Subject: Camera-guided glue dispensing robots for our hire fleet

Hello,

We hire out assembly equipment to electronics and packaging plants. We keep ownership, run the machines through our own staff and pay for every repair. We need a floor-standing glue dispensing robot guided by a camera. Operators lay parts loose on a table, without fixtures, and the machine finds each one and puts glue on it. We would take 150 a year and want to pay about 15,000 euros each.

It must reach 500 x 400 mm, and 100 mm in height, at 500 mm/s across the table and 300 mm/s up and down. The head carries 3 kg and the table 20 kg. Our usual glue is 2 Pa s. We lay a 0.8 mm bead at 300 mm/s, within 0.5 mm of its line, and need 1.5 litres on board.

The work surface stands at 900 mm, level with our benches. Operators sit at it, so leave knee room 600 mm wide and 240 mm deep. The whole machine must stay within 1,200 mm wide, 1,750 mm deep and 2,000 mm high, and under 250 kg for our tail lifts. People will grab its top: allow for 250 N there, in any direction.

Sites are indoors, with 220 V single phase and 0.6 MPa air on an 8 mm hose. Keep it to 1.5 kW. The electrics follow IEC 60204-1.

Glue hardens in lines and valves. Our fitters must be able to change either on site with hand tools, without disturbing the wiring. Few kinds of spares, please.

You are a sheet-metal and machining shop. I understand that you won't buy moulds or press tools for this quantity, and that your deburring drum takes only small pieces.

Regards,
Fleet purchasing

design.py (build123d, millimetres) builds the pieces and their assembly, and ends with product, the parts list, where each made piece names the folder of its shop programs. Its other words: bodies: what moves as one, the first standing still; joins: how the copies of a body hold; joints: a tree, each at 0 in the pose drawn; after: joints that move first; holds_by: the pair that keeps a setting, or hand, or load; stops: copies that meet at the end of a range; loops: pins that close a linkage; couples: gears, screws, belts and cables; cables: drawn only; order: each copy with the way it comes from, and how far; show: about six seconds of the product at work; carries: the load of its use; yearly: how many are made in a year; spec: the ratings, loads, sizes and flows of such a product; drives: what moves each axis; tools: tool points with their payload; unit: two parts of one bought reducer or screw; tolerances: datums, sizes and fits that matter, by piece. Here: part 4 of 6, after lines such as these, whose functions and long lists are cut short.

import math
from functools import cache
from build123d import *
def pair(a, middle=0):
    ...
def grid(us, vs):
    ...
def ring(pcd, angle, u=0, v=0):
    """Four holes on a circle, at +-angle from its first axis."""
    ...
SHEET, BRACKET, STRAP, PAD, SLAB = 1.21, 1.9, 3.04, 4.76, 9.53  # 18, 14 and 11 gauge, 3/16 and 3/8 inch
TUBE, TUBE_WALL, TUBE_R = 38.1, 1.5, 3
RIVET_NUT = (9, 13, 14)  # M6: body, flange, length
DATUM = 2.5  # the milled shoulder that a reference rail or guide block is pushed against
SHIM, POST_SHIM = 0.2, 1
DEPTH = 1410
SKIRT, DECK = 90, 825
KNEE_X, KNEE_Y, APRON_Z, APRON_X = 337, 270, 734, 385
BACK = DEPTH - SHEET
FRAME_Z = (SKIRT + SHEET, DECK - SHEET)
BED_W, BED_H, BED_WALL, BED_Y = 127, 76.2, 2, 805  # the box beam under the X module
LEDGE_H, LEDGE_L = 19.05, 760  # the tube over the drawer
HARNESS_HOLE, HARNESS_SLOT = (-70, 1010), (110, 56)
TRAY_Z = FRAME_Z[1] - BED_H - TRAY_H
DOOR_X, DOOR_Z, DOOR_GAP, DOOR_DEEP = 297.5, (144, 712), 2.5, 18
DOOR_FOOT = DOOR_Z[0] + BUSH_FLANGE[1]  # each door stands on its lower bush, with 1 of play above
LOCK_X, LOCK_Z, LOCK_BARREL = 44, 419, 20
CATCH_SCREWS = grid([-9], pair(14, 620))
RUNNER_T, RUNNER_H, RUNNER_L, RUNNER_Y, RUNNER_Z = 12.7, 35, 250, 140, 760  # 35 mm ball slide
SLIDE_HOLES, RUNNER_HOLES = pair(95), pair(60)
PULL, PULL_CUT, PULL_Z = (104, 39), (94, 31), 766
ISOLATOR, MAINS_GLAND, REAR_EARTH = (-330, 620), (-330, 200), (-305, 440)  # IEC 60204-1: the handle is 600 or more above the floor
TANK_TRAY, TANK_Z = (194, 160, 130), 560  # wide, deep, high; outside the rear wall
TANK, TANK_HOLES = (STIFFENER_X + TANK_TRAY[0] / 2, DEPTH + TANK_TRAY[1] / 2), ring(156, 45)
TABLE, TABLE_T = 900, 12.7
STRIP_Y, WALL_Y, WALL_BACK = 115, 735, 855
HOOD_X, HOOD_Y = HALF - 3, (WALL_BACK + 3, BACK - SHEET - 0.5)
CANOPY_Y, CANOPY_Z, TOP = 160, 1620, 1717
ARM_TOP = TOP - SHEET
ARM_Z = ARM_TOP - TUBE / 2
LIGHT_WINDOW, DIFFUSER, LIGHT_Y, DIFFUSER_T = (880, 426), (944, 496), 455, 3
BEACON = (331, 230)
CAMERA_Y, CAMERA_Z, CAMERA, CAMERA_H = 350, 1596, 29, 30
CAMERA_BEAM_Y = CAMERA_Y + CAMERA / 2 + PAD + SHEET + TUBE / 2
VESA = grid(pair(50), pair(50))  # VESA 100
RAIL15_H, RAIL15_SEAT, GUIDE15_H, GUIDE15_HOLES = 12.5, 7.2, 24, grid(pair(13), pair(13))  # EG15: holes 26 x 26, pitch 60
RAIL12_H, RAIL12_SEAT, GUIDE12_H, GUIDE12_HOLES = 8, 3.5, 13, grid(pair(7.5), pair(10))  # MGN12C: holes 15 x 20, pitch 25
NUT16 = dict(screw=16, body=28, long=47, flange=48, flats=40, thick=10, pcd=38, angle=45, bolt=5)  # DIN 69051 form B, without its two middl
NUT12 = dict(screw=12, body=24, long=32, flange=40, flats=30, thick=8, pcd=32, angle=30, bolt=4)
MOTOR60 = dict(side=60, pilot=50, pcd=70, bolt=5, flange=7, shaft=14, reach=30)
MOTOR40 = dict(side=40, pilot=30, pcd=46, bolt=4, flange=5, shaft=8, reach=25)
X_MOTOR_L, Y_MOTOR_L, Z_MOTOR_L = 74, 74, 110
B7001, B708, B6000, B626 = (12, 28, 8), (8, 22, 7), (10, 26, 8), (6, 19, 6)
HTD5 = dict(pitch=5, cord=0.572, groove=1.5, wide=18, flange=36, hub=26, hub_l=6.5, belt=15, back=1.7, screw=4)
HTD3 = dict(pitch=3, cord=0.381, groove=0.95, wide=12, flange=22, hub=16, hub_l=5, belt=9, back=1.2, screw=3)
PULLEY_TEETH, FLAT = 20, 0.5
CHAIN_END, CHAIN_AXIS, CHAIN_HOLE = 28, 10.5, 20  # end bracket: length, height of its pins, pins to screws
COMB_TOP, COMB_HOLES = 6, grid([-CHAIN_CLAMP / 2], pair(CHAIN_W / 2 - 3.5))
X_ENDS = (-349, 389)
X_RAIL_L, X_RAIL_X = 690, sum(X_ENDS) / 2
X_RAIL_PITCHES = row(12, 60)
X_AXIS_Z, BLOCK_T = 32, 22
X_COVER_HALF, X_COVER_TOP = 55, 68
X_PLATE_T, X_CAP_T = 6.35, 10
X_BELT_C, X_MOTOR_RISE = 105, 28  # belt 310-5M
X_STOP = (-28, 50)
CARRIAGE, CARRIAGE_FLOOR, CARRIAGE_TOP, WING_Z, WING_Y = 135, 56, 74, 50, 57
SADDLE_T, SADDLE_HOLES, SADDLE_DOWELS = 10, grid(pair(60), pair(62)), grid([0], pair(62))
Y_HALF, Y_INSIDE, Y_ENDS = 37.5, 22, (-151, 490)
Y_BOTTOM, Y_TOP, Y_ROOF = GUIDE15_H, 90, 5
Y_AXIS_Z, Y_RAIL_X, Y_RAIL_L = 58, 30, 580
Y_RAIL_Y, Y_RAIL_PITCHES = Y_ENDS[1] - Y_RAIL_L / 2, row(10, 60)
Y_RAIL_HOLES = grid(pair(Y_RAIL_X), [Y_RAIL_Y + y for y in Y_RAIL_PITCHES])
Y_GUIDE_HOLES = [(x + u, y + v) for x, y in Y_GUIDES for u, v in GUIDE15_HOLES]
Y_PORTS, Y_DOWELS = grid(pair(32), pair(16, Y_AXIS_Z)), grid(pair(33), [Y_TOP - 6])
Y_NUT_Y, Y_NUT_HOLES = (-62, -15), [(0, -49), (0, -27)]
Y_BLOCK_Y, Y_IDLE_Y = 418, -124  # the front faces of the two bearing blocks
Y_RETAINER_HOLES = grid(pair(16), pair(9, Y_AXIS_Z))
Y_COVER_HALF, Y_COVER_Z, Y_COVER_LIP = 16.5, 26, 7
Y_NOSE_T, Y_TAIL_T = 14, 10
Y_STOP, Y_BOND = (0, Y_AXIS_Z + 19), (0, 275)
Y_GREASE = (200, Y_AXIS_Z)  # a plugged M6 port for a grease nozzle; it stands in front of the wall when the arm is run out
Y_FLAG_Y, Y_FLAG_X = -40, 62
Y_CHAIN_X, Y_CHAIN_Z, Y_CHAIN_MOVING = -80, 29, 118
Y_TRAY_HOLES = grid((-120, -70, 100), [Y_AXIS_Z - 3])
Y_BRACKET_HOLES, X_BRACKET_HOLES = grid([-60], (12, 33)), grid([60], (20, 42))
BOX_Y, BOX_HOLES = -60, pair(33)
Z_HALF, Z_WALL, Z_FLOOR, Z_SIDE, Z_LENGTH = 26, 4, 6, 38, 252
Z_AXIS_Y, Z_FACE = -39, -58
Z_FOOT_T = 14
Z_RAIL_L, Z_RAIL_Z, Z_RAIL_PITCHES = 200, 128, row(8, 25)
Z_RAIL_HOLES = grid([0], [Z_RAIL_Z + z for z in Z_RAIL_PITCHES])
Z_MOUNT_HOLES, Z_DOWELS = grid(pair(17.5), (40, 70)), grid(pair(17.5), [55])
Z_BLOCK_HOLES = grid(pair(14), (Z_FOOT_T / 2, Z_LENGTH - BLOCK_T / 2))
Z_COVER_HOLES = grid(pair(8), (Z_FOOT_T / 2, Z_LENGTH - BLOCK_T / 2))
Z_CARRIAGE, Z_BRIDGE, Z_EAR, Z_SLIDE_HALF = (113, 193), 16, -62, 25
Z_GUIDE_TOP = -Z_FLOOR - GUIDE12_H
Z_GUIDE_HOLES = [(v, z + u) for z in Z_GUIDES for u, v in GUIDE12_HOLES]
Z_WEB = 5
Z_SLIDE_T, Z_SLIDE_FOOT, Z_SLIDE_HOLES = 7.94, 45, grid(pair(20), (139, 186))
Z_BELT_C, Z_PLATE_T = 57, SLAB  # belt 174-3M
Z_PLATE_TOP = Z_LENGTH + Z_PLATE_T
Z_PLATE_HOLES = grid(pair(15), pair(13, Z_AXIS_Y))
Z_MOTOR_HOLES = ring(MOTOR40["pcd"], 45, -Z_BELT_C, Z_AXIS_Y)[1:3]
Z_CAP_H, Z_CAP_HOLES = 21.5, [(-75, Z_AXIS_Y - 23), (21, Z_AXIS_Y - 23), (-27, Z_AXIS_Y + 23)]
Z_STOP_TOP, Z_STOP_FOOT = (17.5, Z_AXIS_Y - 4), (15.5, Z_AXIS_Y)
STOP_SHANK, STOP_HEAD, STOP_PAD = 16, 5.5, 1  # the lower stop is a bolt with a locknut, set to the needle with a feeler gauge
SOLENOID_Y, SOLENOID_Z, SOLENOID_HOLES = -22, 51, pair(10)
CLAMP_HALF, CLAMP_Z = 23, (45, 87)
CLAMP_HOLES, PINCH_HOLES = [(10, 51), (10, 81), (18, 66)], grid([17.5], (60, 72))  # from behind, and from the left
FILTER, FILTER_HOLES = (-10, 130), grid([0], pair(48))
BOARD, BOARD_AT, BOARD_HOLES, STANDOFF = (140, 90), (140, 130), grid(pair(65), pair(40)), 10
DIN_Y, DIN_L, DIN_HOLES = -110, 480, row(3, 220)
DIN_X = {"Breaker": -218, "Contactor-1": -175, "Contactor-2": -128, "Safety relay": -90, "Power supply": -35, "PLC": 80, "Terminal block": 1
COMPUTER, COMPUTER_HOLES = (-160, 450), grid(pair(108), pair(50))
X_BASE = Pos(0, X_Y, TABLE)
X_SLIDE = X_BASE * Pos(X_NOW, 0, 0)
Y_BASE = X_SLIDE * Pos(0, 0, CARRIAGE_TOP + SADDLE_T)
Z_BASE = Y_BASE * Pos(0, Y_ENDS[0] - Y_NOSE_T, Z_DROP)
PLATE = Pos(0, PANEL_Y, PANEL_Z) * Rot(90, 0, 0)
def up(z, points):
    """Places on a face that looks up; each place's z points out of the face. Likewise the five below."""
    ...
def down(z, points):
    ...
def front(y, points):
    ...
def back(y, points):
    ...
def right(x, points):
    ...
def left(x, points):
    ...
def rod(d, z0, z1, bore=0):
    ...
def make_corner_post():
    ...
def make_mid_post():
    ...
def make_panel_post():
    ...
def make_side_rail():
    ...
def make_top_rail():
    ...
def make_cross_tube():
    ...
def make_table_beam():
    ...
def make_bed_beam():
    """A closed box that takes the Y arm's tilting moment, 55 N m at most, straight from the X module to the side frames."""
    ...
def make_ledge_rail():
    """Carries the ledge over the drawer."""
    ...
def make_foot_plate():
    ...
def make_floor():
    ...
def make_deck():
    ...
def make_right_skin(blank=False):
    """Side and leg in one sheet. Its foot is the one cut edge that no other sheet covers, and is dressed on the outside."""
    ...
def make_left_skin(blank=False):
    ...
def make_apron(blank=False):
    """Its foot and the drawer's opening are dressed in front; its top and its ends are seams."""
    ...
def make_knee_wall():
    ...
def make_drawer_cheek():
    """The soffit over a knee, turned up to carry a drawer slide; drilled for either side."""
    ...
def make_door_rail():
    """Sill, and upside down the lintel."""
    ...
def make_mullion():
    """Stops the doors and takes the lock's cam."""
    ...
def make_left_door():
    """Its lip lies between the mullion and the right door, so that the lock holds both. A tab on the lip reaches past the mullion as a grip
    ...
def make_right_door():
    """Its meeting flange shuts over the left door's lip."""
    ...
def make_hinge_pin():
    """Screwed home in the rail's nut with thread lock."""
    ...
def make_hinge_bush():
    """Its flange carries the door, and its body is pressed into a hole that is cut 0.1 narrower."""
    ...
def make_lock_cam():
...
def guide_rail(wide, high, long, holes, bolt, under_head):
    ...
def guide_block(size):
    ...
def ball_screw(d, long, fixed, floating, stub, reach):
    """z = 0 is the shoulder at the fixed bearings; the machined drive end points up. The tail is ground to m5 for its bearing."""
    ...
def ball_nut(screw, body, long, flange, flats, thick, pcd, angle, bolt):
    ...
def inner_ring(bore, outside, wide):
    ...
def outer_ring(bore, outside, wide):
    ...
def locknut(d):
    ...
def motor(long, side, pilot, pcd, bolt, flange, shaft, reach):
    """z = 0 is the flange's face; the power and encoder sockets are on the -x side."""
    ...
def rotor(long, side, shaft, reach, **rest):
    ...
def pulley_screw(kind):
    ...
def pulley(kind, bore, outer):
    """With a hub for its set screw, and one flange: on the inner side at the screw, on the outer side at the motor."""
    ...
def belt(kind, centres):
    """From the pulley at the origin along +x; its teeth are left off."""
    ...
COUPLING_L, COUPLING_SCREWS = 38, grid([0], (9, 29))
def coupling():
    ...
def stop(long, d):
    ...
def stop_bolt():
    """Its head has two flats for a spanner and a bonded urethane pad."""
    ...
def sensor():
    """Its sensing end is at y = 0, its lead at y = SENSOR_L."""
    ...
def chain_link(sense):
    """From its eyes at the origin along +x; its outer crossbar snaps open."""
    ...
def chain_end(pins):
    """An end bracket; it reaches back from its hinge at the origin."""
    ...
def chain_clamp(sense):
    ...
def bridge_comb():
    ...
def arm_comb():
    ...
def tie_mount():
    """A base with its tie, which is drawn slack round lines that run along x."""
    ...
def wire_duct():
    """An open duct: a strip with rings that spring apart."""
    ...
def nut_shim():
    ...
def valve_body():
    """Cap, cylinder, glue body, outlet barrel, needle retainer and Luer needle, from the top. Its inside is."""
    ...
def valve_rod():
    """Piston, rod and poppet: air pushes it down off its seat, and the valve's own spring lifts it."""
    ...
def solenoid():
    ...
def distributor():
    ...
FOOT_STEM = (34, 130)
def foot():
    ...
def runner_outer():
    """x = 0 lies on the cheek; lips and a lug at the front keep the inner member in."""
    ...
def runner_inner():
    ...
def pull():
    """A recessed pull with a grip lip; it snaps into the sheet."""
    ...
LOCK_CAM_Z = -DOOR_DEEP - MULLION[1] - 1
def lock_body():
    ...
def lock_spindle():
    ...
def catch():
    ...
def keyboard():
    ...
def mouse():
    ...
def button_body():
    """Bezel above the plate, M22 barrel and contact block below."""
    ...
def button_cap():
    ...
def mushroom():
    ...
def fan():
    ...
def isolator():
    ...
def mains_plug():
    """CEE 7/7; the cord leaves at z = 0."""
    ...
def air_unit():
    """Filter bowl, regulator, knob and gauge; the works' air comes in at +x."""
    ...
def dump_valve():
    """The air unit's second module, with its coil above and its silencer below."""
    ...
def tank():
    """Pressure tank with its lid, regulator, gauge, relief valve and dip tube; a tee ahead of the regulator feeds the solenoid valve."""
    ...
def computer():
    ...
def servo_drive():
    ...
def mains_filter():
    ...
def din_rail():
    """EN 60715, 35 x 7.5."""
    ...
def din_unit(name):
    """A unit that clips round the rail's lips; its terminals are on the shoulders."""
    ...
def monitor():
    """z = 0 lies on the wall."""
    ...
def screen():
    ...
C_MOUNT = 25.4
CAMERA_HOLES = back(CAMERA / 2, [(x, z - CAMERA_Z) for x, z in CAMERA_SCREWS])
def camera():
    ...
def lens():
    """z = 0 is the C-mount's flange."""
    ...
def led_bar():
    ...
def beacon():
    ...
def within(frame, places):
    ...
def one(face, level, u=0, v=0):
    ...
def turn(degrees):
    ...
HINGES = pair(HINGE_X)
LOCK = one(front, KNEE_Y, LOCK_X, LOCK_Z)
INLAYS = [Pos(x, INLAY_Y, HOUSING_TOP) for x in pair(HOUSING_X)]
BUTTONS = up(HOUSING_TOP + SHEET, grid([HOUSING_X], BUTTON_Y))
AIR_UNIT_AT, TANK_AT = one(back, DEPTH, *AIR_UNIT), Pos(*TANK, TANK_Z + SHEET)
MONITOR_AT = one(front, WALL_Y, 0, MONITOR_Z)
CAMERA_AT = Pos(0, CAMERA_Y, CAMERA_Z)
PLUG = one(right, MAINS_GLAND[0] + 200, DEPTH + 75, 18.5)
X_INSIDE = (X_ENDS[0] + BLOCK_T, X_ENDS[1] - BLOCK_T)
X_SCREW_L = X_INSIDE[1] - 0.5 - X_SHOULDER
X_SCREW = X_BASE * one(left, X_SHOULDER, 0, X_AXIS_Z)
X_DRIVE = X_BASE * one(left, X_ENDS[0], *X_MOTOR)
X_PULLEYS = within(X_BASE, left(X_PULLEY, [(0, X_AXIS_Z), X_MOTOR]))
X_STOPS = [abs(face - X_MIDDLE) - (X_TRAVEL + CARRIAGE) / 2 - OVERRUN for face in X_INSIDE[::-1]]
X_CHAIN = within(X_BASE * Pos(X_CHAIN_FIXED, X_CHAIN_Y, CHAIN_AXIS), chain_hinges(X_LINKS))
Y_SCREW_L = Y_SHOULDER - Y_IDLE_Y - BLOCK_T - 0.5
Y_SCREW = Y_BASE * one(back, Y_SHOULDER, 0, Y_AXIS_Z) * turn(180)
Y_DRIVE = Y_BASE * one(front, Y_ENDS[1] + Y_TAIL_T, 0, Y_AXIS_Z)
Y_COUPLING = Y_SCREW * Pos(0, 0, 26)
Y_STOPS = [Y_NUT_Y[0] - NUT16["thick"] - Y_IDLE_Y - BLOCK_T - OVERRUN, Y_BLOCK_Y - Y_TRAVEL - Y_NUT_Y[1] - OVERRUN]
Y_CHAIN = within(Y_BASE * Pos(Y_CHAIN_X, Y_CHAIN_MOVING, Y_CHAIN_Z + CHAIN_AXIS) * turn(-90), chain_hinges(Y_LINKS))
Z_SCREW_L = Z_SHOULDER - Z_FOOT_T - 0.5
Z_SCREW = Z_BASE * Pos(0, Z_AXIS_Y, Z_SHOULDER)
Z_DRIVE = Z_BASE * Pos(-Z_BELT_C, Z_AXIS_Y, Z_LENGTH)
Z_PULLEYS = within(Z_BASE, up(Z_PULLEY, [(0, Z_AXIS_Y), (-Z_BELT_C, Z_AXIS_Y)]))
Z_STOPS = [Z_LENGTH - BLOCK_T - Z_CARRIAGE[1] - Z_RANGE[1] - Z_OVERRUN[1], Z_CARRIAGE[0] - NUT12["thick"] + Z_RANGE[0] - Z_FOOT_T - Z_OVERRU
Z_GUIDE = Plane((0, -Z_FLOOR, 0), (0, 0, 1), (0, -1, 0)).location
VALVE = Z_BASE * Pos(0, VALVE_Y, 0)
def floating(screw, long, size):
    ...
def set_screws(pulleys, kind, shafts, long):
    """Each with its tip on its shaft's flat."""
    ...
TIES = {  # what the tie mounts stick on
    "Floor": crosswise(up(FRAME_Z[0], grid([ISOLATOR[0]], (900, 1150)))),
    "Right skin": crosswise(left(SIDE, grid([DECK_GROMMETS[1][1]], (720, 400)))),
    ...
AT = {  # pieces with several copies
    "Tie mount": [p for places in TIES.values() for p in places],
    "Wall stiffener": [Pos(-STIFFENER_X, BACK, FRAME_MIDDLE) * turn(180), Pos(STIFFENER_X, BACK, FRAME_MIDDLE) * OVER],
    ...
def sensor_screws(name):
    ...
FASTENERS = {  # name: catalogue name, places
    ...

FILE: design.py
    "Flag screw": ("ISO7380 M3x6", [p for flag in AT["Flag"] for p in within(flag, up(SHEET, grid(FLAG_HOLES, [FLAG_REACH])))]),
    "Saddle dowel": ("ISO2338 4x10", within(X_SLIDE, up(CARRIAGE_TOP - 6, SADDLE_DOWELS))),
    "Saddle screw": ("ISO4762 M5x20", within(Y_BASE, up(0, SADDLE_HOLES))),
    "Chain nut": ("CLINCH M4", within(Y_BASE, down(X_CHAIN_SHELF - 2 * BRACKET, X_CHAIN_END_HOLES) + down(Y_CHAIN_SHELF - BRACKET, Y_CHAIN_END_HOLES) + down(Y_CHAIN_Z - BRACKET, Y_CHAIN_TRAY_HOLES))),
    "X chain screw": ("ISO7380 M4x8", within(X_BASE, up(2, X_CHAIN_HOLES)) + within(Y_BASE, up(X_CHAIN_SHELF + 2, X_CHAIN_END_HOLES))),
    "Comb nut": ("CLINCH M3", [p for comb in AT["Bridge comb"] for p in within(comb, down(-CHAIN_AXIS - BRACKET, COMB_HOLES))]),
    "Comb screw": ("ISO7380 M3x20", [p for comb in AT["Bridge comb"] for p in within(comb, up(COMB_TOP, COMB_HOLES))]),
    "Bracket screw with thread lock": ("ISO4762 M4x10", within(Y_BASE, up(BRACKET, X_BRACKET_HOLES + Y_BRACKET_HOLES))),

    "Y rail screw": ("ISO4762 M4x16", within(Y_BASE, down(Y_BOTTOM - RAIL15_SEAT, Y_RAIL_HOLES))),
    "Y guide screw": ("ISO4762 M4x10", within(Y_BASE, down(-5, Y_GUIDE_HOLES))),
    "Y housing screw": ("ISO4762 M5x20", within(Y_BASE, down(5.5 - SADDLE_T, Y_NUT_HOLES))),
    "Y nut screw": ("ISO4762 M5x20", within(Y_BASE, front(Y_NUT_Y[0] - NUT16["thick"], ring(NUT16["pcd"], 45, 0, Y_AXIS_Z)))),
    "Y block screw": ("ISO4762 M5x12", within(Y_BASE, up(Y_TOP, Y_BLOCK_HOLES))),
    "Y retainer screw": ("ISO4762 M3x10", within(Y_BASE, back(Y_BLOCK_Y + BLOCK_T + STRAP, Y_RETAINER_HOLES))),
    "Y cover screw": ("ISO7380 M3x8", within(Y_BASE, down(Y_COVER_Z, Y_COVER_HOLES))),
    "Y block dowel": ("ISO2338 4x10", within(Y_BASE, up(Y_TOP - 10, Y_BLOCK_PINS))),
    "Z dowel": ("ISO2338 4x10", within(Z_BASE, front(6, Z_DOWELS))),
    "Y dowel": ("ISO2338 4x10", within(Y_BASE, front(Y_ENDS[0] + 6, Y_DOWELS) + back(Y_ENDS[1] - 6, Y_DOWELS))),
    "Y nose screw": ("ISO4762 M4x20", within(Y_BASE, front(Y_ENDS[0] - Y_NOSE_T + 4.5, Y_PORTS))),
    "Y tail screw": ("ISO4762 M4x16", within(Y_BASE, back(Y_ENDS[1] + Y_TAIL_T - 4.5, Y_PORTS))),
    "Y motor screw": ("ISO4762 M5x16", within(Y_BASE, back(Y_ENDS[1] + Y_TAIL_T + MOTOR60["flange"], Y_MOTOR_HOLES))),
    "Coupling screw with thread lock": ("ISO4026 M4x8", [Y_COUPLING * one(back, d / 2 - FLAT + 8, *p) for d, p in zip((10, 14), COUPLING_SCREWS)]),
    "Y sensor screw": ("ISO7380 M3x12", sensor_screws("Y sensor")),
    "Y grease plug": ("ISO4762 M6x10", within(Y_BASE, right(Y_HALF, [Y_GREASE]))),

    "Y flag screw": ("ISO7380 M3x6", within(Y_BASE, up(SHEET, Y_FLAG_HOLES))),
    "Tray screw with thread lock": ("ISO7380 M4x8", within(Y_BASE, left(-Y_HALF - BRACKET, Y_TRAY_HOLES))),
    "Y chain screw": ("ISO7380 M4x6", within(Y_BASE, up(Y_CHAIN_SHELF + 2, Y_CHAIN_END_HOLES) + up(Y_CHAIN_Z + 2, Y_CHAIN_TRAY_HOLES))),
    "Distributor screw": ("ISO7380 M4x10", within(Y_BASE, up(Y_TOP + 6, [(0, BOX_Y + y) for y in BOX_HOLES]))),

    "Z mount screw": ("ISO4762 M4x16", within(Z_BASE, front(-Z_FLOOR, Z_MOUNT_HOLES))),
    "Z rail screw": ("ISO4762 M3x8", within(Z_BASE, front(-Z_FLOOR - RAIL12_SEAT, Z_RAIL_HOLES))),
    "Z guide screw": ("ISO4762 M3x8", within(Z_BASE, front(Z_GUIDE_TOP - Z_WEB, Z_GUIDE_HOLES))),
    "Z nut screw": ("ISO4762 M4x16", within(Z_BASE, down(Z_CARRIAGE[0] - NUT12["thick"], ring(NUT12["pcd"], NUT12["angle"], 0, Z_AXIS_Y)))),
    "Z block screw": ("ISO10642 M4x12", within(Z_BASE, back(0, Z_BLOCK_HOLES))),
    "Z plate screw": ("ISO4762 M4x16", within(Z_BASE, up(Z_PLATE_TOP, Z_PLATE_HOLES))),
    "Z motor screw": ("ISO4762 M4x20", within(Z_BASE, down(Z_LENGTH - MOTOR40["flange"], Z_MOTOR_HOLES))),
    "Z motor nut": ("ISO10511 M4", [p * turn(30) for p in within(Z_BASE, up(Z_PLATE_TOP, Z_MOTOR_HOLES))]),
    "Z pulley screw with thread lock": ("ISO4026 M3x4", set_screws(Z_PULLEYS, HTD3, (6, 8), 4)),
    "Z cap screw": ("ISO4762 M3x25", within(Z_BASE, up(Z_PLATE_TOP + Z_CAP_H - 3.5, Z_CAP_HOLES))),
    "Z cover screw": ("ISO7380 M3x6", within(Z_BASE, front(Z_FACE - SHEET, Z_COVER_HOLES))),
    "Z stop nut": ("ISO4032 M4", [Z_BASE * one(up, Z_FOOT_T, *Z_STOP_FOOT) * turn(30)]),
    "Z sensor screw": ("ISO7380 M3x12", sensor_screws("Z sensor")),
    "Solenoid screw": ("ISO4762 M3x16", within(Z_BASE, right(Z_HALF + 12, [(SOLENOID_Y, SOLENOID_Z + z) for z in SOLENOID_HOLES]))),
    "Slide plate screw": ("ISO4762 M4x12", within(Z_BASE, front(Z_EAR - Z_SLIDE_T + 4.3, Z_SLIDE_HOLES))),
    "Clamp screw": ("ISO4762 M4x10", within(Z_BASE, back(Z_EAR - 4.3, CLAMP_HOLES))),
    "Pinch screw": ("ISO4762 M4x30", within(VALVE, left(-CLAMP_HALF, PINCH_HOLES))),
}
AT.update({name: places for name, (size, places) in FASTENERS.items()})


def copies(name, piece=None):
    piece = piece or standard(FASTENERS[name][0])
    return [p * piece for p in AT[name]]


if __name__ == "__main__":
    assembly = Compound(children=[
        *copies("Corner post", make_corner_post()),  # Corner post
        *copies("Side rail", make_side_rail()),  # Side rail
        *copies("Top rail", make_top_rail()),  # Top rail
        *copies("Mid post", make_mid_post()),  # Mid post
        *copies("Cross tube", make_cross_tube()),  # Cross tube
        *copies("Table beam", make_table_beam()),  # Table beam
        Pos(0, BED_Y, FRAME_Z[1] - BED_H / 2) * make_bed_beam(),  # Bed beam-1
        Pos(0, SHEET + TUBE / 2, FRAME_Z[1] - LEDGE_H / 2) * make_ledge_rail(),  # Ledge rail-1
        Pos(0, 0, TRAY_Z) * make_cable_tray(),  # Cable tray-1
        *copies("Panel post", make_panel_post()),  # Panel post
        *copies("Foot plate", make_foot_plate()),  # Foot plate
        *copies("Weld nut", nut(24, 13, 16)),  # Weld nut
        *copies("Levelling foot", foot()),  # Levelling foot
        Pos(0, 0, SKIRT) * make_floor(),  # Floor-1
        Pos(0, 0, FRAME_Z[1]) * make_deck(),  # Deck-1
        Pos(0, 0, SKIRT) * make_left_skin(),  # Left skin-1
        Pos(0, 0, SKIRT) * make_right_skin(),  # Right skin-1
        Pos(0, 0, APRON_Z) * make_apron(),  # Apron-1
        Pos(0, KNEE_Y, SKIRT) * make_knee_wall(),  # Knee wall-1
        *copies("Drawer cheek", make_drawer_cheek()),  # Drawer cheek
        *copies("Door rail", make_door_rail()),  # Door rail
        Pos(0, KNEE_Y + DOOR_DEEP, sum(DOOR_Z) / 2) * make_mullion(),  # Mullion-1
        one(back, KNEE_Y, HINGES[0], DOOR_FOOT) * make_left_door(),  # Left door-1
        one(back, KNEE_Y, HINGES[1], DOOR_FOOT) * make_right_door(),  # Right door-1
        *copies("Hinge pin", make_hinge_pin()),  # Hinge pin
        *copies("Hinge bush", make_hinge_bush()),  # Hinge bush
        LOCK * lock_body(),  # Lock body-1
        LOCK * lock_spindle(),  # Lock spindle-1
        LOCK * one(down, -SHEET) * nut(24, 4, LOCK_BARREL),  # Lock nut-1
        LOCK * one(down, LOCK_CAM_Z) * turn(180) * make_lock_cam(),  # Lock cam-1
        one(front, KNEE_Y + DOOR_DEEP, CATCH_SCREWS[0][0], sum(z for x, z in CATCH_SCREWS) / 2) * catch(),  # Door catch-1
        one(back, 0, 0, APRON_Z) * make_drawer_front(),  # Drawer front-1
        Pos(0, SHEET, BOX_Z) * make_drawer_box(),  # Drawer box-1
        *copies("Drawer bracket", make_drawer_bracket()),  # Drawer bracket
        one(front, 0, 0, PULL_Z) * pull(),  # Drawer pull-1
        *copies("Drawer slide", runner_outer()),  # Drawer slide
        *copies("Drawer slide runner", runner_inner()),  # Drawer slide runner
        Pos(-48, 130, BOX_Z + SHEET) * keyboard(),  # Keyboard-1
        Pos(185, 130, BOX_Z + SHEET) * mouse(),  # Mouse-1
        *copies("Foot locknut"),  # Foot locknut
        *copies("Hinge nut"),  # Hinge nut
        *copies("Catch screw"),  # Catch screw
        *copies("Cam screw with thread lock"),  # Cam screw with thread lock
        *copies("Slide screw with thread lock"),  # Slide screw with thread lock
        *copies("Runner screw"),  # Runner screw
        *copies("Cam washer"),  # Cam washer
        *copies("Slide nut"),  # Slide nut
        *copies("Box nut"),  # Box nut
        *copies("Box screw"),  # Box screw
        PLATE * make_electrical_plate(),  # Electrical plate-1
        *copies("Panel rivet nut", rivet_nut(6)),  # Panel rivet nut
        *copies("Servo drive", servo_drive()),  # Servo drive
        PLATE * Pos(*FILTER) * mains_filter(),  # Mains filter-1
        PLATE * Pos(*BOARD_AT, STANDOFF - BRACKET) * make_io_board(),  # IO board-1
        PLATE * Pos(0, DIN_Y) * din_rail(),  # DIN rail-1
        PLATE * Pos(DIN_X["Breaker"], DIN_Y) * din_unit("Breaker"),  # Breaker-1
        *copies("Contactor", din_unit("Contactor")),  # Contactor
        *copies("Wire duct", wire_duct()),  # Wire duct
        *copies("Tie mount", tie_mount()),  # Tie mount
        *copies("Bond lug", rod(9, 0, 1, 4.3)),  # Bond lug
        PLATE * Pos(DIN_X["Safety relay"], DIN_Y) * din_unit("Safety relay"),  # Safety relay-1
        PLATE * Pos(DIN_X["Power supply"], DIN_Y) * din_unit("Power supply"),  # Power supply-1
        PLATE * Pos(DIN_X["PLC"], DIN_Y) * din_unit("PLC"),  # PLC-1
        PLATE * Pos(DIN_X["Terminal block"], DIN_Y) * din_unit("Terminal block"),  # Terminal block-1
        *copies("Earth lug", rod(10, 0, 1, 5.3)),  # Earth lug
        Pos(*COMPUTER, FRAME_Z[0]) * computer(),  # Computer-1
        Pos(*TANK, TANK_Z) * make_tank_tray(),  # Tank tray-1
        TANK_AT * tank(),  # Glue tank-1
        *copies("Panel bolt"),  # Panel bolt
        *copies("Plate nut"),  # Plate nut
        *copies("Drive screw"),  # Drive screw
        *copies("Filter screw"),  # Filter screw
        *copies("DIN rail screw"),  # DIN rail screw
        *copies("Standoff"),  # Standoff
        *copies("Board screw"),  # Board screw
        *copies("Earth stud"),  # Earth stud
        *copies("Earth nut"),  # Earth nut
        *copies("Floor nut"),  # Floor nut
        *copies("Computer screw"),  # Computer screw
        *copies("Tank screw"),  # Tank screw
        *copies("Tank nut"),  # Tank nut
        *copies("Duct screw"),  # Duct screw
        *copies("Bond screw"),  # Bond screw
        *copies("Z base bond screw"),  # Z base bond screw
        one(front, DEPTH) * make_rear_wall(),  # Rear wall-1
        *copies("Wall stiffener", make_wall_stiffener()),  # Wall stiffener
        Pos(0, DEPTH, 0) * make_rear_panel(),  # Rear panel-1
        *copies("Fan", fan()),  # Fan
        one(back, BACK, *ISOLATOR) * isolator(),  # Isolator-1
        one(back, DEPTH, *MAINS_GLAND) * gland(),  # Mains gland-1
        PLUG * mains_plug(),  # Mains plug-1
        AIR_UNIT_AT * air_unit(),  # Filter regulator-1
        AIR_UNIT_AT * dump_valve(),  # Dump valve-1
        *copies("Grommet", grommet()),  # Grommet
        Pos(*HARNESS_HOLE, DECK) * harness_grommet(),  # Harness grommet-1
        *copies("Rear nut"),  # Rear nut
        *copies("Rear screw"),  # Rear screw
        *copies("Rear stud"),  # Rear stud
        *copies("Rear stud nut"),  # Rear stud nut
        *copies("Fan screw"),  # Fan screw
        *copies("Isolator screw"),  # Isolator screw
        *copies("Air unit screw"),  # Air unit screw
        *copies("Gland nut"),  # Gland nut
        *copies("Table post", make_table_post()),  # Table post
        *copies("Post shim", rod(25, 0, POST_SHIM, 6.4)),  # Post shim
        Pos(0, 0, TABLE) * make_table(),  # Table-1
        Pos(0, STRIP_Y, DECK) * make_front_strip(),  # Front strip-1
        *copies("Housing top", make_housing_top()),  # Housing top
        *copies("Housing cheek", make_housing_cheek()),  # Housing cheek
        INLAYS[0] * make_tool_tray(),  # Tool tray-1
        INLAYS[1] * make_button_plate(),  # Button plate-1
        BUTTONS[0] * button_body(),  # Start button-1
        BUTTONS[0] * button_cap(),  # Start button cap-1
        BUTTONS[1] * button_body(),  # Reset button-1
        BUTTONS[1] * button_cap(),  # Reset button cap-1
        BUTTONS[2] * button_body(),  # Stop button-1
        BUTTONS[2] * button_cap(),  # Stop button cap-1
        BUTTONS[3] * button_body(),  # Emergency stop-1
        BUTTONS[3] * mushroom(),  # Emergency stop mushroom-1
        *copies("Button nut", nut(26, 5, 22)),  # Button nut
        *copies("Post screw"),  # Post screw
        *copies("Table screw"),  # Table screw
        *copies("Strip nut"),  # Strip nut
        *copies("Strip screw"),  # Strip screw
        *copies("Housing nut"),  # Housing nut
        *copies("Housing screw"),  # Housing screw
        *copies("Inlay nut"),  # Inlay nut
        *copies("Inlay screw"),  # Inlay screw
        *copies("Mast pad", make_mast_pad()),  # Mast pad
        *copies("Mast foot", make_mast_foot()),  # Mast foot
        *copies("Upright", make_upright()),  # Upright
        *copies("Canopy arm", make_canopy_arm()),  # Canopy arm
        Pos(0, CAMERA_BEAM_Y, ARM_Z) * make_camera_beam(),  # Camera beam-1
        Pos(0, WALL_Y, DECK) * make_back_wall(),  # Back wall-1
        Pos(0, WALL_BACK - SHEET, DECK) * make_wall_cover(),  # Wall cover-1
        Pos(0, WALL_Y, TABLE) * make_bezel(),  # Bezel-1
        Pos(0, 0, CANOPY_Z) * make_canopy(),  # Canopy-1
        Pos(0, 0, ARM_TOP) * make_canopy_lid(),  # Canopy lid-1
        Pos(0, LIGHT_Y, CANOPY_Z) * make_diffuser(),  # Diffuser-1
        *copies("LED bar", led_bar()),  # LED bar
        *copies("Camera rivet nut", rivet_nut(6)),  # Camera rivet nut
        CAMERA_AT * Pos(0, CAMERA / 2, 0) * make_camera_bracket(),  # Camera bracket-1
        CAMERA_AT * camera(),  # Camera-1
        CAMERA_AT * Pos(0, 0, -6) * lens(),  # Lens-1
        Pos(*BEACON, TOP) * beacon(),  # Beacon-1
        MONITOR_AT * monitor(),  # Monitor-1
        MONITOR_AT * screen(),  # Monitor screen-1
        *copies("Hood rail", make_hood_rail()),  # Hood rail
        Pos(0, 0, DECK) * make_hood(),  # Hood-1
        Pos(0, HOOD_Y[0] + 5, DECK) * make_hood_rib(),  # Hood rib-1
        Pos(0, HOOD_Y[1], DECK) * make_hood_end(),  # Hood end-1
        *copies("Hood pull", pull()),  # Hood pull
        *copies("Mast washer"),  # Mast washer
        *copies("Mast bolt"),  # Mast bolt
        *copies("Bezel nut"),  # Bezel nut
        *copies("Bezel screw"),  # Bezel screw
        *copies("Monitor screw"),  # Monitor screw
        *copies("Cover nut"),  # Cover nut
        *copies("Cover screw"),  # Cover screw
        *copies("Hood nut"),  # Hood nut
        *copies("Hood screw"),  # Hood screw
        *copies("LED screw"),  # LED screw
        *copies("Lid screw"),  # Lid screw
        *copies("Beacon nut"),  # Beacon nut
        *copies("Diffuser nut"),  # Diffuser nut
        *copies("Diffuser washer"),  # Diffuser washer
        *copies("Diffuser screw"),  # Diffuser screw
        *copies("Camera bolt"),  # Camera bolt
        *copies("Camera screw"),  # Camera screw
        X_BASE * make_x_base(),  # X base-1
        *copies("X rail", guide_rail(15, RAIL15_H, X_RAIL_L, X_RAIL_PITCHES, 4, RAIL15_SEAT)),  # X rail
        *copies("X guide block", guide_block(15)),  # X guide block
        X_SLIDE * make_x_carriage(),  # X carriage-1
        X_SCREW * ball_screw(16, X_SCREW_L, B7001, B6000, 10, 47),  # X ball screw-1
        X_SLIDE * one(right, CARRIAGE / 2, 0, X_AXIS_Z) * ball_nut(**NUT16),  # X ball nut-1
        X_BASE * Pos(X_ENDS[0], 0, 0) * make_x_drive_block(),  # X drive block-1
        X_BASE * Pos(X_INSIDE[1], 0, 0) * make_x_idle_block(),  # X idle block-1
        X_BASE * Pos(X_ENDS[1], 0, 0) * make_x_end_cap(),  # X end cap-1
        *copies("X thrust bearing inner", inner_ring(*B7001)),  # X thrust bearing inner
        *copies("X thrust bearing outer", outer_ring(*B7001)),  # X thrust bearing outer
        floating(X_SCREW, X_SCREW_L, B6000) * inner_ring(*B6000),  # X tail bearing inner-1
        floating(X_SCREW, X_SCREW_L, B6000) * outer_ring(*B6000),  # X tail bearing outer-1
        X_SCREW * rod(B7001[1], -SHIM, 0, 22),  # X shim-1
        X_SCREW * Pos(0, 0, 2 * B7001[2]) * locknut(12),  # X locknut-1
        X_BASE * Pos(X_ENDS[0], 0, 0) * make_x_motor_plate(),  # X motor plate-1
        X_DRIVE * motor(X_MOTOR_L, **MOTOR60),  # X motor-1
        X_DRIVE * rotor(X_MOTOR_L, **MOTOR60),  # X motor rotor-1
        X_PULLEYS[0] * pulley(HTD5, 10, False),  # X screw pulley-1
        X_PULLEYS[1] * pulley(HTD5, 14, True),  # X motor pulley-1
        X_PULLEYS[0] * turn(180 - math.degrees(math.asin(X_MOTOR_RISE / X_BELT_C))) * belt(HTD5, X_BELT_C),  # X belt-1
        X_BASE * Pos(X_ENDS[0] - X_PLATE_T, 0, 0) * make_x_belt_cover(),  # X belt cover-1
        X_BASE * Pos(0, 0, X_COVER_TOP) * make_x_cover(),  # X cover-1
        X_BASE * one(left, X_INSIDE[1], *X_STOP) * stop(X_STOPS[0], 12),  # X right stop-1
        X_BASE * one(right, X_INSIDE[0], *X_STOP) * stop(X_STOPS[1], 12),  # X left stop-1
        *copies("X sensor", sensor()),  # X sensor
        *copies("Flag", make_flag()),  # Flag
        *copies("X chain link", chain_link(1)),  # X chain link
        X_CHAIN[0] * chain_end(True),  # X chain pin end-1
        X_CHAIN[-1] * Rot(0, 180, 0) * chain_end(False),  # X chain eye end-1
        X_CHAIN[0] * chain_clamp(1),  # X chain cable clamp-1
        Y_BASE * make_x_chain_bracket(),  # X chain bracket-1
        Y_BASE * make_cable_bridge(),  # Cable bridge-1
        *copies("Bridge comb", bridge_comb()),  # Bridge comb
        *copies("Comb nut"),  # Comb nut
        *copies("Comb screw"),  # Comb screw
        *copies("X base dowel"),  # X base dowel
        *copies("X base screw"),  # X base screw
        *copies("X rail screw"),  # X rail screw
        *copies("X guide screw"),  # X guide screw
        *copies("X nut screw"),  # X nut screw
        *copies("X block bolt"),  # X block bolt
        *copies("X plate screw"),  # X plate screw
        *copies("X cap screw"),  # X cap screw
        *copies("X motor screw"),  # X motor screw
        *copies("X motor nut"),  # X motor nut
        *copies("X pulley screw with thread lock"),  # X pulley screw with thread lock
        *copies("X guard screw"),  # X guard screw
        *copies("X cover screw"),  # X cover screw
        *copies("X sensor screw"),  # X sensor screw
        *copies("Flag screw"),  # Flag screw
        *copies("Chain nut"),  # Chain nut
        *copies("X chain screw"),  # X chain screw
        Y_BASE * make_saddle(),  # Saddle-1
        Y_BASE * make_y_arm(),  # Y arm-1
        *copies("Y rail", guide_rail(15, RAIL15_H, Y_RAIL_L, Y_RAIL_PITCHES, 4, RAIL15_SEAT)),  # Y rail
        *copies("Y guide block", guide_block(15)),  # Y guide block
        Y_SCREW * ball_screw(16, Y_SCREW_L, B7001, B6000, 10, 42),  # Y ball screw-1
        Y_BASE * one(front, Y_NUT_Y[0], 0, Y_AXIS_Z) * turn(90) * ball_nut(**NUT16),  # Y ball nut-1
        Y_BASE * Pos(0, Y_NUT_Y[0], 0) * make_y_nut_housing(),  # Y nut housing-1
        Y_BASE * Pos(0, Y_BLOCK_Y, 0) * make_y_drive_block(),  # Y drive block-1
        Y_BASE * Pos(0, Y_BLOCK_Y + BLOCK_T, Y_AXIS_Z) * make_y_retainer(),  # Y retainer-1
        Y_BASE * Pos(0, Y_IDLE_Y, 0) * make_y_idle_block(),  # Y idle block-1
        Y_BASE * Pos(0, 0, Y_COVER_Z) * make_y_cover(),  # Y cover-1
        Y_BASE * Pos(0, 0, DATUM) * nut_shim(),  # Y housing shim-1
        Y_BASE * Pos(0, Y_ENDS[0], 0) * make_y_nose_plate(),  # Y nose plate-1
        Y_BASE * Pos(0, Y_ENDS[1], 0) * make_y_motor_plate(),  # Y motor plate-1
        *copies("Y thrust bearing inner", inner_ring(*B7001)),  # Y thrust bearing inner
        *copies("Y thrust bearing outer", outer_ring(*B7001)),  # Y thrust bearing outer
        floating(Y_SCREW, Y_SCREW_L, B6000) * inner_ring(*B6000),  # Y tail bearing inner-1
        floating(Y_SCREW, Y_SCREW_L, B6000) * outer_ring(*B6000),  # Y tail bearing outer-1
        Y_SCREW * rod(B7001[1], -SHIM, 0, 22),  # Y shim-1
        Y_SCREW * Pos(0, 0, 2 * B7001[2]) * locknut(12),  # Y locknut-1
        Y_COUPLING * coupling(),  # Y coupling-1
        Y_DRIVE * motor(Y_MOTOR_L, **MOTOR60),  # Y motor-1
        Y_DRIVE * turn(180) * rotor(Y_MOTOR_L, **MOTOR60),  # Y motor rotor-1
        Y_BASE * one(back, Y_IDLE_Y + BLOCK_T, *Y_STOP) * stop(Y_STOPS[0], 10),  # Y front stop-1
        Y_BASE * one(front, Y_BLOCK_Y, *Y_STOP) * stop(Y_STOPS[1], 10),  # Y rear stop-1
        *copies("Y sensor", sensor()),  # Y sensor
        Y_BASE * Pos(0, Y_FLAG_Y, 0) * make_y_flag(),  # Y flag-1
        *copies("Y chain link", chain_link(-1)),  # Y chain link
        Y_CHAIN[0] * chain_end(True),  # Y chain pin end-1
        Y_CHAIN[-1] * Rot(0, 180, 0) * chain_end(False),  # Y chain eye end-1
        *copies("Y chain cable clamp", chain_clamp(-1)),  # Y chain cable clamp
        *copies("Arm cable clamp", arm_comb()),  # Arm cable clamp
        Y_BASE * make_y_chain_bracket(),  # Y chain bracket-1
        Y_BASE * make_y_chain_tray(),  # Y chain tray-1
        Y_BASE * Pos(0, BOX_Y, Y_TOP) * distributor(),  # Sensor distributor-1
        *copies("Saddle dowel"),  # Saddle dowel
        *copies("Saddle screw"),  # Saddle screw
        *copies("Bracket screw with thread lock"),  # Bracket screw with thread lock
        *copies("Y rail screw"),  # Y rail screw
        *copies("Y guide screw"),  # Y guide screw
        *copies("Y housing screw"),  # Y housing screw
        *copies("Y nut screw"),  # Y nut screw
        *copies("Y block screw"),  # Y block screw
        *copies("Y retainer screw"),  # Y retainer screw
        *copies("Y cover screw"),  # Y cover screw
        *copies("Y block dowel"),  # Y block dowel
        *copies("Z dowel"),  # Z dowel
        *copies("Y dowel"),  # Y dowel
        *copies("Y nose screw"),  # Y nose screw
        *copies("Y tail screw"),  # Y tail screw
        *copies("Y motor screw"),  # Y motor screw
        *copies("Coupling screw with thread lock"),  # Coupling screw with thread lock
        *copies("Y sensor screw"),  # Y sensor screw
        *copies("Y grease plug"),  # Y grease plug
        *copies("Y flag screw"),  # Y flag screw
        *copies("Tray screw with thread lock"),  # Tray screw with thread lock
        *copies("Y chain screw"),  # Y chain screw
        *copies("Distributor screw"),  # Distributor screw
        Z_BASE * make_z_base(),  # Z base-1
        Z_BASE * Pos(0, 0, Z_RAIL_Z) * Z_GUIDE * guide_rail(12, RAIL12_H, Z_RAIL_L, Z_RAIL_PITCHES, 3, RAIL12_SEAT),  # Z rail-1
        *copies("Z guide block", guide_block(12)),  # Z guide block
        Z_BASE * make_z_carriage(),  # Z carriage-1
        Z_SCREW * ball_screw(12, Z_SCREW_L, B708, B626, 6, 39),  # Z ball screw-1
        Z_BASE * one(down, Z_CARRIAGE[0], 0, Z_AXIS_Y) * ball_nut(**NUT12),  # Z ball nut-1
        Z_BASE * Pos(0, 0, Z_LENGTH - BLOCK_T) * make_z_drive_block(),  # Z drive block-1
        Z_BASE * make_z_idle_block(),  # Z idle block-1
        *copies("Z thrust bearing inner", inner_ring(*B708)),  # Z thrust bearing inner
        *copies("Z thrust bearing outer", outer_ring(*B708)),  # Z thrust bearing outer
        floating(Z_SCREW, Z_SCREW_L, B626) * inner_ring(*B626),  # Z tail bearing inner-1
        floating(Z_SCREW, Z_SCREW_L, B626) * outer_ring(*B626),  # Z tail bearing outer-1
        Z_SCREW * rod(B708[1], -SHIM, 0, 16),  # Z shim-1
        Z_SCREW * Pos(0, 0, 2 * B708[2]) * locknut(8),  # Z locknut-1
        Z_BASE * Pos(0, 0, Z_LENGTH) * make_z_motor_plate(),  # Z motor plate-1
        Z_DRIVE * turn(-90) * motor(Z_MOTOR_L, **MOTOR40),  # Z motor-1
        Z_DRIVE * rotor(Z_MOTOR_L, **MOTOR40),  # Z motor rotor-1
        Z_PULLEYS[0] * pulley(HTD3, 6, False),  # Z screw pulley-1
        Z_PULLEYS[1] * pulley(HTD3, 8, True),  # Z motor pulley-1
        Z_PULLEYS[0] * turn(180) * belt(HTD3, Z_BELT_C),  # Z belt-1
        Z_BASE * Pos(0, 0, Z_PLATE_TOP) * make_z_belt_cover(),  # Z belt cover-1
        Z_BASE * Pos(0, Z_FACE, 0) * make_z_cover(),  # Z cover-1
        Z_BASE * one(down, Z_LENGTH - BLOCK_T, *Z_STOP_TOP) * stop(Z_STOPS[0], 8),  # Z top stop-1
        Z_BASE * one(up, Z_FOOT_T + Z_STOPS[1] - STOP_HEAD - STOP_PAD, *Z_STOP_FOOT) * stop_bolt(),  # Z bottom stop-1
        *copies("Z sensor", sensor()),  # Z sensor
        Z_BASE * one(right, Z_HALF, SOLENOID_Y, SOLENOID_Z) * solenoid(),  # Solenoid valve-1
        Z_BASE * Pos(0, Z_EAR, 0) * make_slide_plate(),  # Slide plate-1
        VALVE * make_valve_clamp(),  # Valve clamp-1
        VALVE * valve_body(),  # Glue valve-1
        VALVE * valve_rod(),  # Glue valve rod-1
        *copies("Z mount screw"),  # Z mount screw
        *copies("Z rail screw"),  # Z rail screw
        *copies("Z guide screw"),  # Z guide screw
        *copies("Z nut screw"),  # Z nut screw
        *copies("Z block screw"),  # Z block screw
        *copies("Z plate screw"),  # Z plate screw
        *copies("Z motor screw"),  # Z motor screw
        *copies("Z motor nut"),  # Z motor nut
        *copies("Z pulley screw with thread lock"),  # Z pulley screw with thread lock
        *copies("Z cap screw"),  # Z cap screw
        *copies("Z cover screw"),  # Z cover screw
        *copies("Z stop nut"),  # Z stop nut
        *copies("Z sensor screw"),  # Z sensor screw
        *copies("Solenoid screw"),  # Solenoid screw
        *copies("Slide plate screw"),  # Slide plate screw
        *copies("Clamp screw"),  # Clamp screw
        *copies("Pinch screw"),  # Pinch screw
    ])


# ================================================================ product
def every(*names):
    """All copies of the pieces named; a name with a number is that copy alone."""
    return [copy for n in names for copy in ([n] if n[-1].isdigit() else [f"{n}-{k + 1}" for k in range(len(AT.get(n, [0])))])]


def listed(names):
    return every(*names.split(", "))

def ties(*hosts):
    """The tie mounts on these pieces."""
    return ", ".join(f"Tie mount-{k}" for k, host in enumerate((host for host, places in TIES.items() for p in places), 1) if host in hosts)


def made(names, material, finish):
    return {n: {"folder": n.lower().replace(" ", "_"), "material": material, "finish": finish} for n in names.split(", ")}


def bought(names, what, material, finish, grams, **more):
    return {n: {"bought": what, "material": material, "finish": finish, "grams": grams, **more} for n in names.split(", ")}


def spot(frame, x=0, y=0, z=0):
    return [round(v, 3) for v in (frame * Pos(x, y, z)).position]


def way(frame):
    return [round(a - b, 3) for a, b in zip(spot(frame, z=1), spot(frame))]


GREY, WHITE, BLACK, BRIGHT, DARK = "#c4c5c0 paint", "#ebebe8 paint", "#1b1b1d paint", "aluminium", "#161618 plastic"
ANODISED = "#1c1c1e anodised aluminium"
DC01, S235, ALU, SHEET_ALU = "steel DC01", "mild steel S235", "aluminium 6061-T6", "aluminium 5052-H32"
X_GUIDEWAY, Y_GUIDEWAY, Z_GUIDEWAY = "linear guide size 15 (EGH15CA), rail 690", "linear guide size 15 (EGH15CA), rail 580", "linear guide size 12 (MGN12C), rail 200"
XY_SERVO = "AC servo motor 220 V 200 W 0.64 N m 3000 rpm, 60 mm flange, 17-bit encoder"
Z_SERVO = "AC servo motor 220 V 100 W 0.32 N m 3000 rpm, 40 mm flange, 17-bit encoder, 24 V spring-applied brake 0.32 N m"
X_BALL, Y_BALL, Z_BALL = "ball screw 16 x 10, C5, 760 long, with flanged nut", "ball screw 16 x 10, C5, 580 long, with flanged nut", "ball screw 12 x 10, C5, 270 long, with flanged nut"
THRUST12, THRUST8 = "angular contact ball bearing 7001, 12 x 28 x 8, sealed, paired", "angular contact ball bearing 708, 8 x 22 x 7, sealed, paired"
GLUE_VALVE = "suck-back glue valve with pneumatic cylinder, bore 18, spring return, Luer-lock needle"
X_CARRIER, Y_CARRIER = (f"drag chain 16 x 57, pitch 33.3, R{r}, opening crossbars, with dividers, end brackets and strain-relief combs" for r in (50, 40))
AIR_SET = "air unit G1/4, 0.4 to 0.8 MPa: filter regulator with gauge, and 3/2 dump valve 24 V 2 W, 8 mm fittings"
SLIDE, CAM_LOCK, SCREEN = "ball-bearing drawer slide 35 x 250 with hold-in detent", "flush quarter-turn cabinet lock with key cylinder and detent", "monitor 21 inch 24 V 20 W, VESA 100"
STEM = threads(up(0, CENTRE), 4, 6, male=True)
BARREL = threads(up(0, CENTRE), 22, 16, 1, male=True)


def screw_thread(size):
    return threads(down(2 * size[2], CENTRE), size[0], 9 if size[0] > 8 else 7, 1, male=True)


def button(name, what, cap, colour):
    return {**bought(name, what, "zinc", "chrome", 45, threads=BARREL), **bought(f"{name} {cap}", what, "PC", f"{colour} plastic", 5)}


PIECES = {
    **made("Corner post, Side rail, Top rail, Mid post, Cross tube, Table beam, Bed beam, Ledge rail, Panel post, Foot plate, Upright, Canopy arm, Camera beam", S235, GREY),
    **made("Mast pad, Mast foot", "structural steel S355", GREY),
    **made("Floor, Deck, Left skin, Right skin, Apron, Knee wall, Drawer cheek, Door rail, Mullion, Left door, Right door, Drawer front, Drawer box, Canopy, Hood rail", DC01, GREY),
    **made("Rear wall, Wall stiffener, Rear panel, Tank tray, Cable tray, Drawer bracket", DC01, GREY),
    **made("Canopy lid, Wall cover", SHEET_ALU, GREY),
    **made("Housing top, Housing cheek, Back wall", DC01, WHITE),  # the welded mast is coated in two passes
    **made("Front strip, Bezel, X chain bracket, Cable bridge, Y chain bracket, Y chain tray", DC01, BLACK),
    **made("Hood, Hood rib, Hood end", SHEET_ALU, BLACK),
    **made("Lock cam, Flag, Y flag, Y retainer", DC01, "zinc steel"),
    **made("Button plate, Tool tray", "stainless steel 304", "stainless steel"),
    **made("Electrical plate", "galvanised steel DX51D", "zinc steel"),
    **made("Diffuser", "acrylic", "white plastic"),
    **made("Hinge pin", "free-cutting steel 11SMnPb30", "zinc steel"),
    **made("Hinge bush", "acetal (POM)", "white plastic"),
    **made("IO board", "FR4", "green plastic"),
    **made("Table", ALU, "#a9b2c2 anodised aluminium"),
    **made("X base, Z base", "aluminium 6063-T6", BRIGHT),
    **made("Y arm", "aluminium 6063-T6", ANODISED),
    **made("Y nose plate, Y motor plate", ALU, ANODISED),
    **made("X cover, Y cover, Camera bracket", SHEET_ALU, BRIGHT),
    **made("Z cover", SHEET_ALU, "#9a9b9d anodised aluminium"),
    **made("Table post, X drive block, X idle block, X end cap, X motor plate, X carriage, Saddle, Y nut housing, Y drive block, Y idle block, Z drive block, Z idle block, Z motor plate, "
           "Z carriage, Slide plate, Valve clamp", ALU, BRIGHT),
    **made("X belt cover", "PA12", "#a6a6a4 plastic"),
    **made("Z belt cover", "PA12", "#4a4c58 plastic"),

    **{name: {"bought": size, "finish": "blackened steel" if size.startswith(("ISO4762", "ISO4026")) else "zinc steel"} for name, (size, places) in FASTENERS.items()},
    **{name: {"bought": FASTENERS[name][0], "finish": "blackened steel"} for name in ("Table screw", "Bezel screw")},
    **bought("Cam washer", "large washer ISO 7093, 5.3 x 15 x 1.2", "steel", "zinc steel", 1.5),
    "Mains gland": {"bought": "GLAND M16"},
    "Diffuser washer": {"bought": "NYLON M3", "finish": "white plastic"},
    **bought("Earth lug", "crimp ring terminal M5", "copper", "zinc steel", 0.5),
    **bought("Bond lug", "crimp ring terminal M4, with toothed face", "copper", "zinc steel", 0.5),
    **bought("Tie mount", "cable tie mount 30 x 20, self-adhesive, with its tie", "PA6", DARK, 3),
    **bought("Wire duct", "open wiring duct 68 x 66, 430 long", "PVC", "grey plastic", 90),
    **bought("Y housing shim", "laminated shim 24 x 47 x 0.5, peeled at assembly to bring the nut in line with the bearings", "stainless steel 304", "stainless steel", 4),
    **bought("Post shim", "laminated shim washer 6.4 x 25 x 1, peeled to size at assembly", "stainless steel 304", "stainless steel", 3.5),
    **{f"{axis} tail bearing {part}": {"bought": f"BEARING {size}"} for axis, size in zip("XYZ", (6000, 6000, 626)) for part in ("inner", "outer")},
    **bought("Weld nut", "weld nut DIN 929 M16", S235, GREY, 30, threads=threads(down(0, CENTRE), 16, 13, 2)),
    **bought("Levelling foot", "levelling foot M16 x 100, base 74", "steel", "chrome", 380, threads=threads(up(FOOT_STEM[1], CENTRE), 16, 90, 2, male=True)),
    **bought("Panel rivet nut, Camera rivet nut", "blind rivet nut M6", "steel", "zinc steel", 4, threads=threads(up(SHEET, CENTRE), 6, RIVET_NUT[2] + SHEET)),
    **bought("Grommet", "cable grommet for a 32 hole", "rubber", "black rubber", 4),
    **bought("Harness grommet", "oval cable grommet 110 x 56", "rubber", "black rubber", 14),
    **bought("Lock body", CAM_LOCK, "zinc", "#9a9c8c paint", 90, threads=threads(up(0, CENTRE), LOCK_BARREL, 25, 1.5, male=True)),
    **bought("Lock spindle", CAM_LOCK, "zinc", "chrome", 30, threads=threads(down(LOCK_CAM_Z - STRAP + 0.2, CENTRE), 5, 12)),
    **bought("Lock nut", "panel nut M20 x 1.5", "steel", "zinc steel", 6, threads=threads(down(0, CENTRE), LOCK_BARREL, 4, 1.5)),
    **bought("Door catch", "magnetic door catch 30 N", "ABS", "white plastic", 14, threads=threads(down(0, grid([0], pair(14))), 3, 8)),
    **bought("Drawer pull, Hood pull", "snap-in recessed pull 104 x 39", "ABS", "chrome", 22),
    **bought("Drawer slide", SLIDE, "steel", "zinc steel", 150),
    **bought("Drawer slide runner", SLIDE, "steel", "zinc steel", 100, threads=threads(left(-RUNNER_T, grid(RUNNER_HOLES, [0])), 4, 8.6)),
    **bought("Keyboard", "wireless keyboard", "ABS", DARK, 420),
    **bought("Mouse", "wireless mouse", "ABS", DARK, 80),
    **bought("Servo drive", "AC servo drive 220 V 400 W, 2.8 A, 9 A peak, with limit inputs", "PC-ABS V0", "#2c2e33 plastic", 800),
    **bought("Mains filter", "mains filter 250 V 10 A", "steel", "zinc steel", 250),
    **bought("DIN rail", "DIN rail 35 x 7.5, 480 long", "steel", "zinc steel", 160),
    **bought("Breaker", "circuit breaker 2-pole C10 230 V, DIN rail clip", "PA6 V0", "white plastic", 220),
    **bought("Contactor", "contactor 12 A with mirror contact, coil 24 V with suppressor, DIN rail clip", "PA6 V0", "#55585c plastic", 350),
    **bought("Safety relay", "two-channel safety relay 24 V with feedback loop and monitored reset, DIN rail clip", "PA6 V0", "yellow plastic", 190),
    **bought("Power supply", "power supply 220 V to 24 V 10 A 240 W, DIN rail clip", "aluminium", BRIGHT, 1000),
    **bought("PLC", "PLC 24 V, 24 inputs, 16 outputs, three pulse axes, DIN rail clip", "PC-ABS V0", "#3a3c40 plastic", 600),
    **bought("Terminal block", "terminal block 24 V, 8 ways, with fuses of 1, 1, 5 and 5 A, DIN rail clip", "PA6 V0", "grey plastic", 130),
    **bought("Computer", "fanless vision computer 24 V 60 W", "aluminium", ANODISED, 2000),
    **bought("Glue tank", "glue pressure tank 2 l, 6 bar, with back-venting regulator, gauge, relief valve and quick couplings", "stainless steel 304", "stainless steel", 2800),
    **bought("Fan", "fan 120 x 25, 24 V 3 W", "PBT-GF30", DARK, 150),
    **bought("Isolator", "mains isolator switch 2-pole 230 V 20 A", "PA6 V0", "red plastic", 130, threads=threads(up(0, ISOLATOR_HOLES), 4, 10)),
    **bought("Mains plug", "earthed mains plug CEE 7/7, 250 V 16 A, moulded on its cord", "PVC", DARK, 45),
    **bought("Filter regulator", AIR_SET, "aluminium", "#d8d8d4 paint", 250, threads=threads(down(0, AIR_UNIT_HOLES), 4, 10)),
    **bought("Dump valve", AIR_SET, "aluminium", "#d8d8d4 paint", 200),
    **button("Start button", "push button 22 mm, 24 V, green, 1 NO", "cap", "#1fae6a"),
    **button("Reset button", "push button 22 mm, 24 V, yellow, 1 NO", "cap", "#e8d21c"),
    **button("Stop button", "push button 22 mm, 24 V, red, 1 NC", "cap", "#d8323c"),
    **button("Emergency stop", "emergency stop button 22 mm, 24 V, 2 NC, twist release", "mushroom", "#d8323c"),
    **bought("Button nut", "panel nut M22 x 1", "brass", "chrome", 6, threads=threads(down(0, CENTRE), 22, 5, 1)),
    **bought("LED bar", "LED light bar 24 V 15 W, 900 long", "aluminium", "white plastic", 260),
    **bought("Camera", "machine vision camera 12 megapixel, USB 3, C-mount", "aluminium", "#8fd4f0 paint", 60, threads=threads(CAMERA_HOLES, 3, 4.5) + threads(down(-6, CENTRE), C_MOUNT, 6, 0.794)),
    **bought("Lens", "C-mount lens 8 mm", "aluminium", "#8a8a88 paint", 70, threads=threads(up(4, CENTRE), C_MOUNT, 4, 0.794, male=True)),
    **bought("Beacon", "LED beacon with buzzer 24 V 2 W, M12 stem", "PC", "#d6d2ce plastic", 50, threads=threads(up(0, CENTRE), 12, 14, 1.75, male=True)),
    **bought("Monitor", SCREEN, "ABS", "#2b2a33 plastic", 1900, threads=threads(down(0, VESA), 4, 10)),
    **bought("Monitor screen", SCREEN, "glass", "#5a6480 plastic", 500),

    **bought("X rail", X_GUIDEWAY, "bearing steel 100Cr6", "steel", 860),
    **bought("X guide block", X_GUIDEWAY, "bearing steel 100Cr6", "steel", 150, threads=threads(up(GUIDE15_H, GUIDE15_HOLES), 4, 6)),
    **bought("Y rail", Y_GUIDEWAY, "bearing steel 100Cr6", "steel", 725),
    **bought("Y guide block", Y_GUIDEWAY, "bearing steel 100Cr6", "steel", 150, threads=threads(up(GUIDE15_H, GUIDE15_HOLES), 4, 6)),
    **bought("Z rail", Z_GUIDEWAY, "bearing steel 100Cr6", "steel", 130),
    **bought("Z guide block", Z_GUIDEWAY, "bearing steel 100Cr6", "steel", 34, threads=threads(up(GUIDE12_H, GUIDE12_HOLES), 3, 3.5)),
    **bought("X ball screw", X_BALL, "bearing steel 100Cr6", "steel", 1060, threads=screw_thread(B7001)),
    **bought("X ball nut", X_BALL, "bearing steel 100Cr6", "steel", 230),
    **bought("Y ball screw", Y_BALL, "bearing steel 100Cr6", "steel", 810, threads=screw_thread(B7001)),
    **bought("Y ball nut", Y_BALL, "bearing steel 100Cr6", "steel", 230),
    **bought("Z ball screw", Z_BALL, "bearing steel 100Cr6", "steel", 200, threads=screw_thread(B708)),
    **bought("Z ball nut", Z_BALL, "bearing steel 100Cr6", "steel", 130),
    **bought("X thrust bearing inner, Y thrust bearing inner", THRUST12, "bearing steel 100Cr6", "steel", 7),
    **bought("X thrust bearing outer, Y thrust bearing outer", THRUST12, "bearing steel 100Cr6", "steel", 14),
    **bought("Z thrust bearing inner", THRUST8, "bearing steel 100Cr6", "steel", 4),
    **bought("Z thrust bearing outer", THRUST8, "bearing steel 100Cr6", "steel", 8),
    **bought("X shim, Y shim", "shim ring DIN 988 22 x 28 x 0.2, chosen at assembly", "steel", "steel", 0.4),
    **bought("Z shim", "shim ring DIN 988 16 x 22 x 0.2, chosen at assembly", "steel", "steel", 0.3),
    **bought("X locknut, Y locknut", "bearing locknut M12 x 1, self-locking", "steel", "blackened steel", 9, threads=threads(down(0, CENTRE), 12, 8, 1)),
    **bought("Z locknut", "bearing locknut M8 x 1, self-locking", "steel", "blackened steel", 4, threads=threads(down(0, CENTRE), 8, 6, 1)),
    **bought("X motor, Y motor", XY_SERVO, "aluminium", BLACK, 600),
    **bought("X motor rotor, Y motor rotor", XY_SERVO, "steel", "steel", 250),
    **bought("Z motor", Z_SERVO, "aluminium", BLACK, 560),
    **bought("Z motor rotor", Z_SERVO, "steel", "steel", 140),
    **bought("X screw pulley", "timing pulley HTD 5M, 20 teeth, bore 10, with hub and inner flange", "aluminium", BRIGHT, 38, threads=threads(pulley_screw(HTD5), 4, 8)),
    **bought("X motor pulley", "timing pulley HTD 5M, 20 teeth, bore 14, with hub and outer flange", "aluminium", BRIGHT, 33, threads=threads(pulley_screw(HTD5), 4, 6)),
    **bought("Z screw pulley", "timing pulley HTD 3M, 20 teeth, bore 6, with hub and inner flange", "aluminium", BRIGHT, 10, threads=threads(pulley_screw(HTD3), 3, 5)),
    **bought("Z motor pulley", "timing pulley HTD 3M, 20 teeth, bore 8, with hub and outer flange", "aluminium", BRIGHT, 9, threads=threads(pulley_screw(HTD3), 3, 4)),
    **bought("X belt", "toothed belt HTD 310-5M-15, 5 mm pitch", "rubber", "black rubber", 18),
    **bought("Z belt", "toothed belt HTD 174-3M-9, 3 mm pitch", "rubber", "black rubber", 4),
    **bought("Y coupling", "flexible jaw coupling 32 x 38, bores 10 and 14, 7 N m", "aluminium", BRIGHT, 60,
             threads=threads(back(16, COUPLING_SCREWS[:1]), 4, 11) + threads(back(16, COUPLING_SCREWS[1:]), 4, 9)),
    **{name: bought(name, f"urethane buffer {long:g} long, on an M4 stud", "TPU", "#8c8c88 plastic", grams, threads=STEM)[name]
       for name, long, grams in zip(("X right stop", "X left stop", "Y front stop", "Y rear stop", "Z top stop"), X_STOPS + Y_STOPS + Z_STOPS[:1], (4, 3, 3, 3, 1.4))},
    **bought("Z bottom stop", "stop bolt M4 x 16 with urethane pad", "steel", "zinc steel", 3, threads=threads(up(0, CENTRE), 4, STOP_SHANK, male=True)),
    **bought("X sensor, Y sensor, Z sensor", "inductive home and limit sensor 8 x 8, range 2.5 mm, 24 V NPN", "PBT-GF30", "#2f5a4c plastic", 15),
    **bought("X chain link", X_CARRIER, "PA6-GF30", "#2a2628 plastic", 15),
    **bought("X chain pin end, X chain eye end, X chain cable clamp", X_CARRIER, "PA6-GF30", "#2a2628 plastic", 10),
